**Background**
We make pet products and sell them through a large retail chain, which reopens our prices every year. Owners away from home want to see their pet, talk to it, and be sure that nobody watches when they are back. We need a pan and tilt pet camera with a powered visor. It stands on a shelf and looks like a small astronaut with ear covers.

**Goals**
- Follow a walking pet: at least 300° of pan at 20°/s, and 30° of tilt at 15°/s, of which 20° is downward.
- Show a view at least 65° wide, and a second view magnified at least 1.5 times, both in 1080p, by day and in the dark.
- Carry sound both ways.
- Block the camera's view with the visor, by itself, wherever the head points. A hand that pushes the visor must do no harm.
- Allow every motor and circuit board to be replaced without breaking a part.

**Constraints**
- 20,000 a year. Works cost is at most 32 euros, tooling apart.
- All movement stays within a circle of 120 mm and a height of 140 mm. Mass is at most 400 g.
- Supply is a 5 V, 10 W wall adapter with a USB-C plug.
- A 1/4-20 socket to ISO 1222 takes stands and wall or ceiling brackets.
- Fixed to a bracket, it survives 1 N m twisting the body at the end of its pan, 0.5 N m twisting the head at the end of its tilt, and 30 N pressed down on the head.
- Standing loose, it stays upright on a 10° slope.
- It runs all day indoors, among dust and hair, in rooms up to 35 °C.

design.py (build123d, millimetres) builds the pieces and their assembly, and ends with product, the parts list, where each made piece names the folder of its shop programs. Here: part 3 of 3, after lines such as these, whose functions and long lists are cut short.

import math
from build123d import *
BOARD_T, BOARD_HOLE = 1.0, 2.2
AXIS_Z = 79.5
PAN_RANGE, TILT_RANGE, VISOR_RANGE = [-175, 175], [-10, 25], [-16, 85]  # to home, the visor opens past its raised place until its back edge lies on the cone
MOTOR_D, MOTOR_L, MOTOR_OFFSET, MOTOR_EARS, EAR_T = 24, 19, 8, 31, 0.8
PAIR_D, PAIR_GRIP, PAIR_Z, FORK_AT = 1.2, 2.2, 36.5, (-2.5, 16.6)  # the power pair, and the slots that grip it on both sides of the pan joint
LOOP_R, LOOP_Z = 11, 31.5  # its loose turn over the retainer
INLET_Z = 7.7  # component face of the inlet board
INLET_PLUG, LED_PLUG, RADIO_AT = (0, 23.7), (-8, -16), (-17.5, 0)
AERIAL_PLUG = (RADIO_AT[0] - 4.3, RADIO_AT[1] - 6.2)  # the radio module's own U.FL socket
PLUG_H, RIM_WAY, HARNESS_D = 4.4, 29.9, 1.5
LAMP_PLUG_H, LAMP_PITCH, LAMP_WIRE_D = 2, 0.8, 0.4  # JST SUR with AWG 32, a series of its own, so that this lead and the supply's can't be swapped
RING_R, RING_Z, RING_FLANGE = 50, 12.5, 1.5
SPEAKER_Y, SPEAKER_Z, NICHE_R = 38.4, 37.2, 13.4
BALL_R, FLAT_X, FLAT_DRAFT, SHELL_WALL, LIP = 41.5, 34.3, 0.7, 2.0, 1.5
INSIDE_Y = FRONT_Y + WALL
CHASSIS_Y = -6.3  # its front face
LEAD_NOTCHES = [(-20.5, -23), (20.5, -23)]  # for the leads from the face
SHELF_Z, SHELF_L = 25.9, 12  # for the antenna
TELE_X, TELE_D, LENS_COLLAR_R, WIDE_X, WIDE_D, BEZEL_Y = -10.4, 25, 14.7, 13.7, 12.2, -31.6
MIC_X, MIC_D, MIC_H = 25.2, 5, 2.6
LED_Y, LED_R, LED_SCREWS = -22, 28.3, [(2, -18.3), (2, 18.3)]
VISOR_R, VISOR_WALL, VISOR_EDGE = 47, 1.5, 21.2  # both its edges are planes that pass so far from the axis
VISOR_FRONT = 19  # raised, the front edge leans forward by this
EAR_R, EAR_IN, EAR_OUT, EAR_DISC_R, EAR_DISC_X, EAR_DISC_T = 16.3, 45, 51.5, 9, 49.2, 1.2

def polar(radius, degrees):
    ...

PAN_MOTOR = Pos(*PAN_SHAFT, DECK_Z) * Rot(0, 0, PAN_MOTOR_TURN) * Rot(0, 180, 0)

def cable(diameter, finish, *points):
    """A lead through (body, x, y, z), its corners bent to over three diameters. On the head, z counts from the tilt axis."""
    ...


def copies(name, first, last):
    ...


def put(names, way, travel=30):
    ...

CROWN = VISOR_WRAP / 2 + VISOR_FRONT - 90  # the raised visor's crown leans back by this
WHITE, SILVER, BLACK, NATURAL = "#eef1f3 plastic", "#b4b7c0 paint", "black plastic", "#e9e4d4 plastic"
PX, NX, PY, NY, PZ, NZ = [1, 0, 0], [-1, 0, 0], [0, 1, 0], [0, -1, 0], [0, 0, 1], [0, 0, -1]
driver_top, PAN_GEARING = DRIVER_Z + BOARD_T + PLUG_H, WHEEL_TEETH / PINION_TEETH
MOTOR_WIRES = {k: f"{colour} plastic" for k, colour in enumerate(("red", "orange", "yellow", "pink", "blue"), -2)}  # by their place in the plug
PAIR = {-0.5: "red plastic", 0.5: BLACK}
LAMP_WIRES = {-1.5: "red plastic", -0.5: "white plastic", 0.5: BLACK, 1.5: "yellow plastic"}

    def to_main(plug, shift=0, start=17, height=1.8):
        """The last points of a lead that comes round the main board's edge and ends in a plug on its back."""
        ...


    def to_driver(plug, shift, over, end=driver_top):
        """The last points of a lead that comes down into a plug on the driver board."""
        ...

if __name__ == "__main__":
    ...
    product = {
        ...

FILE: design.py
        # Rails: 5 V, 2 A from a wall adapter at the USB-C socket, through the inlet board's resettable fuse and the power pair to the driver board, and on two wires a pole
        #   (1.8 A at most) through the harness to the main board. Its converters give 3.3 V 1 A, 1.8 V 0.2 A and 0.9 V 1 A, and a low-noise regulator 3.3 V for the sound alone.
        # Pan motor, 2 x 0.23 A: a TBD62003 MOSFET array on the driver board, by its own lead; four signal wires of the harness bring its phases from the processor.
        # Tilt and visor motors, 2 x 0.23 A each: a TBD62003 each on the main board, by their own leads. All windings are off at rest, and whenever the watchdog resets the processor.
        # Cameras and their IR-cut switches: the processor's two MIPI inputs and two outputs, by flexes. Microphone: its audio input. Antenna: the radio.
        # Speaker: PAM8302A on the main board, by two wires of the harness and its own lead from the driver board. Reset switch: on the driver board, by one wire of the harness.
        # Face lights (30 mA) and infrared lamps (0.15 A): a transistor each; light sensor: an analogue input; all by the LED board's lead, on plugs rated 0.5 A.
        # A thermistor on the main board stops motors and lamps at 80 C.
        # It has no brakes, encoders, fan or stop button: each axis homes against a stop and counts steps. The visor's stop lies behind its clutch, so homing undoes a slip.
        # The power pair is high-flex wire, AWG 24 in strands of 0.05. Between the foot's jaws and the deck's fork 120 mm of it lie free, most in a loose turn
        #   that winds and unwinds with the pan: its strands are strained by about 0.1%.
        # Harness and speaker lead have service loops, so that cone and head lie beside the deck while they are plugged into the driver board.
        "cables": [
            *[cable(PAIR_D, colour, ("foot", -2 * k, INLET_PLUG[1] - 4, INLET_Z - 1), ("foot", -k * PAIR_D, 14.5, INLET_Z - 1), ("foot", -k * PAIR_D, 7, 8.5), ("foot", -k * PAIR_D, 0, 8.5),
                    ("foot", -k * PAIR_D, 0, 14), ("body", -k * PAIR_D, 0, LOOP_Z + k * PAIR_D),
                    *[("body", *polar(LOOP_R, 180 - 45 * n), LOOP_Z + k * PAIR_D + 0.4 * n) for n in range(8)], ("body", -LOOP_R, 3, PAIR_Z - 1 + k * PAIR_D),
                    ("body", FORK_AT[0] + k * PAIR_D, 11, PAIR_Z), *to_driver("power", k * PAIR_D, PAIR_Z, driver_top + 2.4)) for k, colour in PAIR.items()],
            *[cable(0.8, colour, ("body", *(PAN_MOTOR * Pos(-6, MOTOR_OFFSET + 12.6, -10 - k)).position), ("body", k - 22, -22, 30 + k), ("body", k - 21, 10, 34), *to_driver("pan", k, 34))
              for k, colour in MOTOR_WIRES.items()],
            *[cable(0.8, colour, ("body", k - 9, SPEAKER_Y - 2.8, 40), ("body", k - 9, 29, 40), ("body", -24, 11 + k, 40), ("body", -38, 10 + k, 38), ("body", k - 38, -10, 34),
                    ("body", k - 28, -10, 36), ("body", k - 27, 11, 37), *to_driver("speaker", k, 37)) for k, colour in PAIR.items()],
            *[cable(HARNESS_D, colour, *to_driver(plug, 0, 37), ("body", 21 + 2 * y, 8, 33), ("body", 21 + 2 * y, -11, 25), ("body", 39, -11, 25 + y), ("body", 39, 11, 25 + y),
                    ("body", 26, 11, 33 + y), ("body", 26, y, 36 + y), ("body", 36.4, y, 36 + y), ("body", 36.4, y, AXIS_Z - 7), ("head", 26.5, y, -7), ("head", 26.5, 10.5, -9 + y), *to_main(plug, 0, 18))
              for plug, y, colour in (("supply", -0.8, BLACK), ("signals", 0.8, "grey plastic"))],
            *[cable(0.8, colour, ("head", s * (10 + k), 21, 6), ("head", s * (10 + k), 21, 10 - k / 2), *to_main(plug, -s * k, 18)) for s, plug in ((1, "tilt"), (-1, "visor")) for k, colour in MOTOR_WIRES.items()],
            *[cable(0.3, "#c8862c plastic", ("head", x, CHASSIS_Y + 0.8, 0), ("head", 0, CHASSIS_Y + 0.8, s * 3), ("head", 0, 12, s * 8), *to_main(plug, 0, 20, 1))
              for x, s, plug in ((TELE_X + 2, 1, "tele"), (WIDE_X - 2, -1, "wide"))],
            *[cable(LAMP_WIRE_D, colour, *[("head", LED_PLUG[0] + k * LAMP_PITCH, y, LED_PLUG[1]) for y in (LED_Y + BOARD_T + LAMP_PLUG_H, -12.5)],
                    *[("head", LEAD_NOTCHES[0][0] + 0.6 * k, y, LEAD_NOTCHES[0][1] - 0.6 * k) for y in (-11, 0)], *to_main("lights", k * LAMP_PITCH, height=LAMP_PLUG_H / 2))
              for k, colour in LAMP_WIRES.items()],
            *[cable(0.8, colour, ("head", MIC_X + k, INSIDE_Y + MIC_H, 0), ("head", MIC_X + k, -17, 0), *[("head", LEAD_NOTCHES[1][0] + k, y, LEAD_NOTCHES[1][1]) for y in (-12, 0)],
                    *to_main("microphone", k)) for k, colour in PAIR.items()],
            cable(1.1, "grey plastic", ("head", -10, 5, SHELF_Z + 0.9), ("head", -17, 10, SHELF_Z + 0.9), ("head", -28.8, 20, 10), ("head", -26.6, 27.8, 3), ("head", AERIAL_PLUG[0], 28, AERIAL_PLUG[1])),
        ],
        "order": [
            {"group": "face", "steps": [
                {"put": ["Front shell-1"]}, put("Face plate-1", NY), put("Brushed disc-1", NY), put("Face ring-1", NY), put(["Tele surround-1", "Wide surround-1"], NY),
                put(["Tele window-1", "Wide window-1"], PY), put(["Foam ring-1", "Foam ring-2"], PY), put("Light guide-1", PY), put("Microphone-1", PY), put("LED board-1", PY),
                put(copies("Board screw", 5, 6), PY)]},
            {"group": "reflowed board", "steps": [{"put": ["Main board-1"]}, put("Processor-1", PY)]},
            {"group": "works", "steps": [
                {"put": ["Chassis-1"]}, put(["Tele camera-1", "Wide camera-1"], NY), put(copies("Clamp screw", 7, 10), PY, 45),
                put(["Stepper case-2", "Stepper shaft-2"], PX), put(copies("Screw", 26, 27), PX), put(["Stepper case-3", "Stepper shaft-3"], NX), put(copies("Screw", 28, 29), NX),
                put("Antenna-1", PZ), put("@reflowed board", PY), put(copies("Board screw", 7, 10), PY), put("Thermal pad-1", PY),
                put("Coupler-1", PX), put("Tilt bush-1", PX), put("Coupler-2", NX), put("Visor spindle-1", NX), put("Visor bush-1", NX)]},
            {"group": "back", "steps": [{"put": ["Rear shell-1"]}, put("Heat spreader-1", NY, 45), put(copies("Clamp screw", 11, 12), NY, 45)]},
            # All eight leads are plugged into the main board once the works are screwed in: it stands 23 mm clear of the front shell until the back goes on.
            {"group": "head", "steps": [
                {"put": ["@face"]}, put("@works", PY, 45), put(copies("Screw", 12, 15), PY, 45), put("@back", PY, 45), put(copies("Screw", 16, 19), PY, 50),
                put("Cheek-1", PX), put(copies("Bush screw", 1, 2), PX), put("Cheek-2", NX), put(copies("Bush screw", 3, 4), NX)]},
            {"group": "upper", "steps": [{"put": ["Cone-1"]}, put("@head", PZ), put(copies("Screw", 8, 11), NZ, 40), put("Speaker-1", NZ, 40)]},
            {"group": "deck", "steps": [
                {"put": ["Deck-1"]}, put(["Bearing outer ring-1", "Bearing inner ring-1"], PZ), put("Bearing cap-1", PZ), put(copies("Clamp screw", 4, 6), PZ),
                put(["Stepper case-1", "Stepper shaft-1"], PZ, 40), put(copies("Screw", 24, 25), PZ, 40), put("Pan pinion-1", NZ), put("Driver board-1", PZ), put(copies("Board screw", 3, 4), PZ)]},
            # The power pair's flat plug is fed down the post, and its wires are pressed through the retainer's slit, before the retainer goes on.
            {"put": ["Foot-1"]}, put("Pan post-1", PZ), put(copies("Screw", 1, 3), NZ), put("@deck", PZ), put("Retainer-1", PZ), put(copies("Clamp screw", 1, 3), PZ),
            put("Trim ring-1", PZ, 40), put("@upper", PZ, 40), put(copies("Screw", 4, 7), NZ, 60),
            {"group": "visor", "steps": [{"put": ["Visor-1"]}, put("Visor rim-1", [0, *polar(1, 180 + VISOR_FRONT)], 40), put("Ear cap-1", PX), put("Ear cap-2", NX)]},
            put("@visor", [0, *polar(1, 90 + CROWN)], 80), put("Wave washer-1", NX), put("Visor hub-1", PX), put("Visor hub-2", NX),
            put("Ear screw-1", PX), put("Ear screw-2", NX), put("Ear disc-1", PX), put("Ear disc-2", NX),
            {"group": "cover", "steps": [{"put": ["Bottom cover-1"]}, put("Tripod insert-1", PZ)]},
            put("Inlet board-1", NZ), put(copies("Board screw", 1, 2), NZ), put("@cover", NZ), put(copies("Screw", 20, 23), NZ), put(copies("Pad", 1, 4), NZ),
            put("Shelf plate-1", NZ),  # by the owner; it is packed beside the camera
        ],
        "show": [
            {"light": True, "seconds": 0.4},
            {"move": {"pan": -25, "tilt": -10}, "seconds": 1.3},
            {"move": {"pan": 30, "tilt": 12}, "seconds": 2.7},
            {"move": {"pan": 0, "tilt": 25, "visor": VISOR_RANGE[1]}, "seconds": 3.5},
        ],
        # With the shelf plate, whose stud fills the tripod socket here; for a stand or bracket the plate comes off.
        "spec": {"size": [2 * EAR_OUT, 2 * RING_R, AXIS_Z + VISOR_R], "grams": 348, "volts": 5, "watts": 10, "mates": [],
                 "loads": [{"joint": "pan", "newton_metres": 1}, {"joint": "tilt", "newton_metres": 0.5},
                           {"on": "Front shell-1", "newtons": 30, "way": NZ, "at": [0, -1, AXIS_Z + BALL_R]}]},
    }
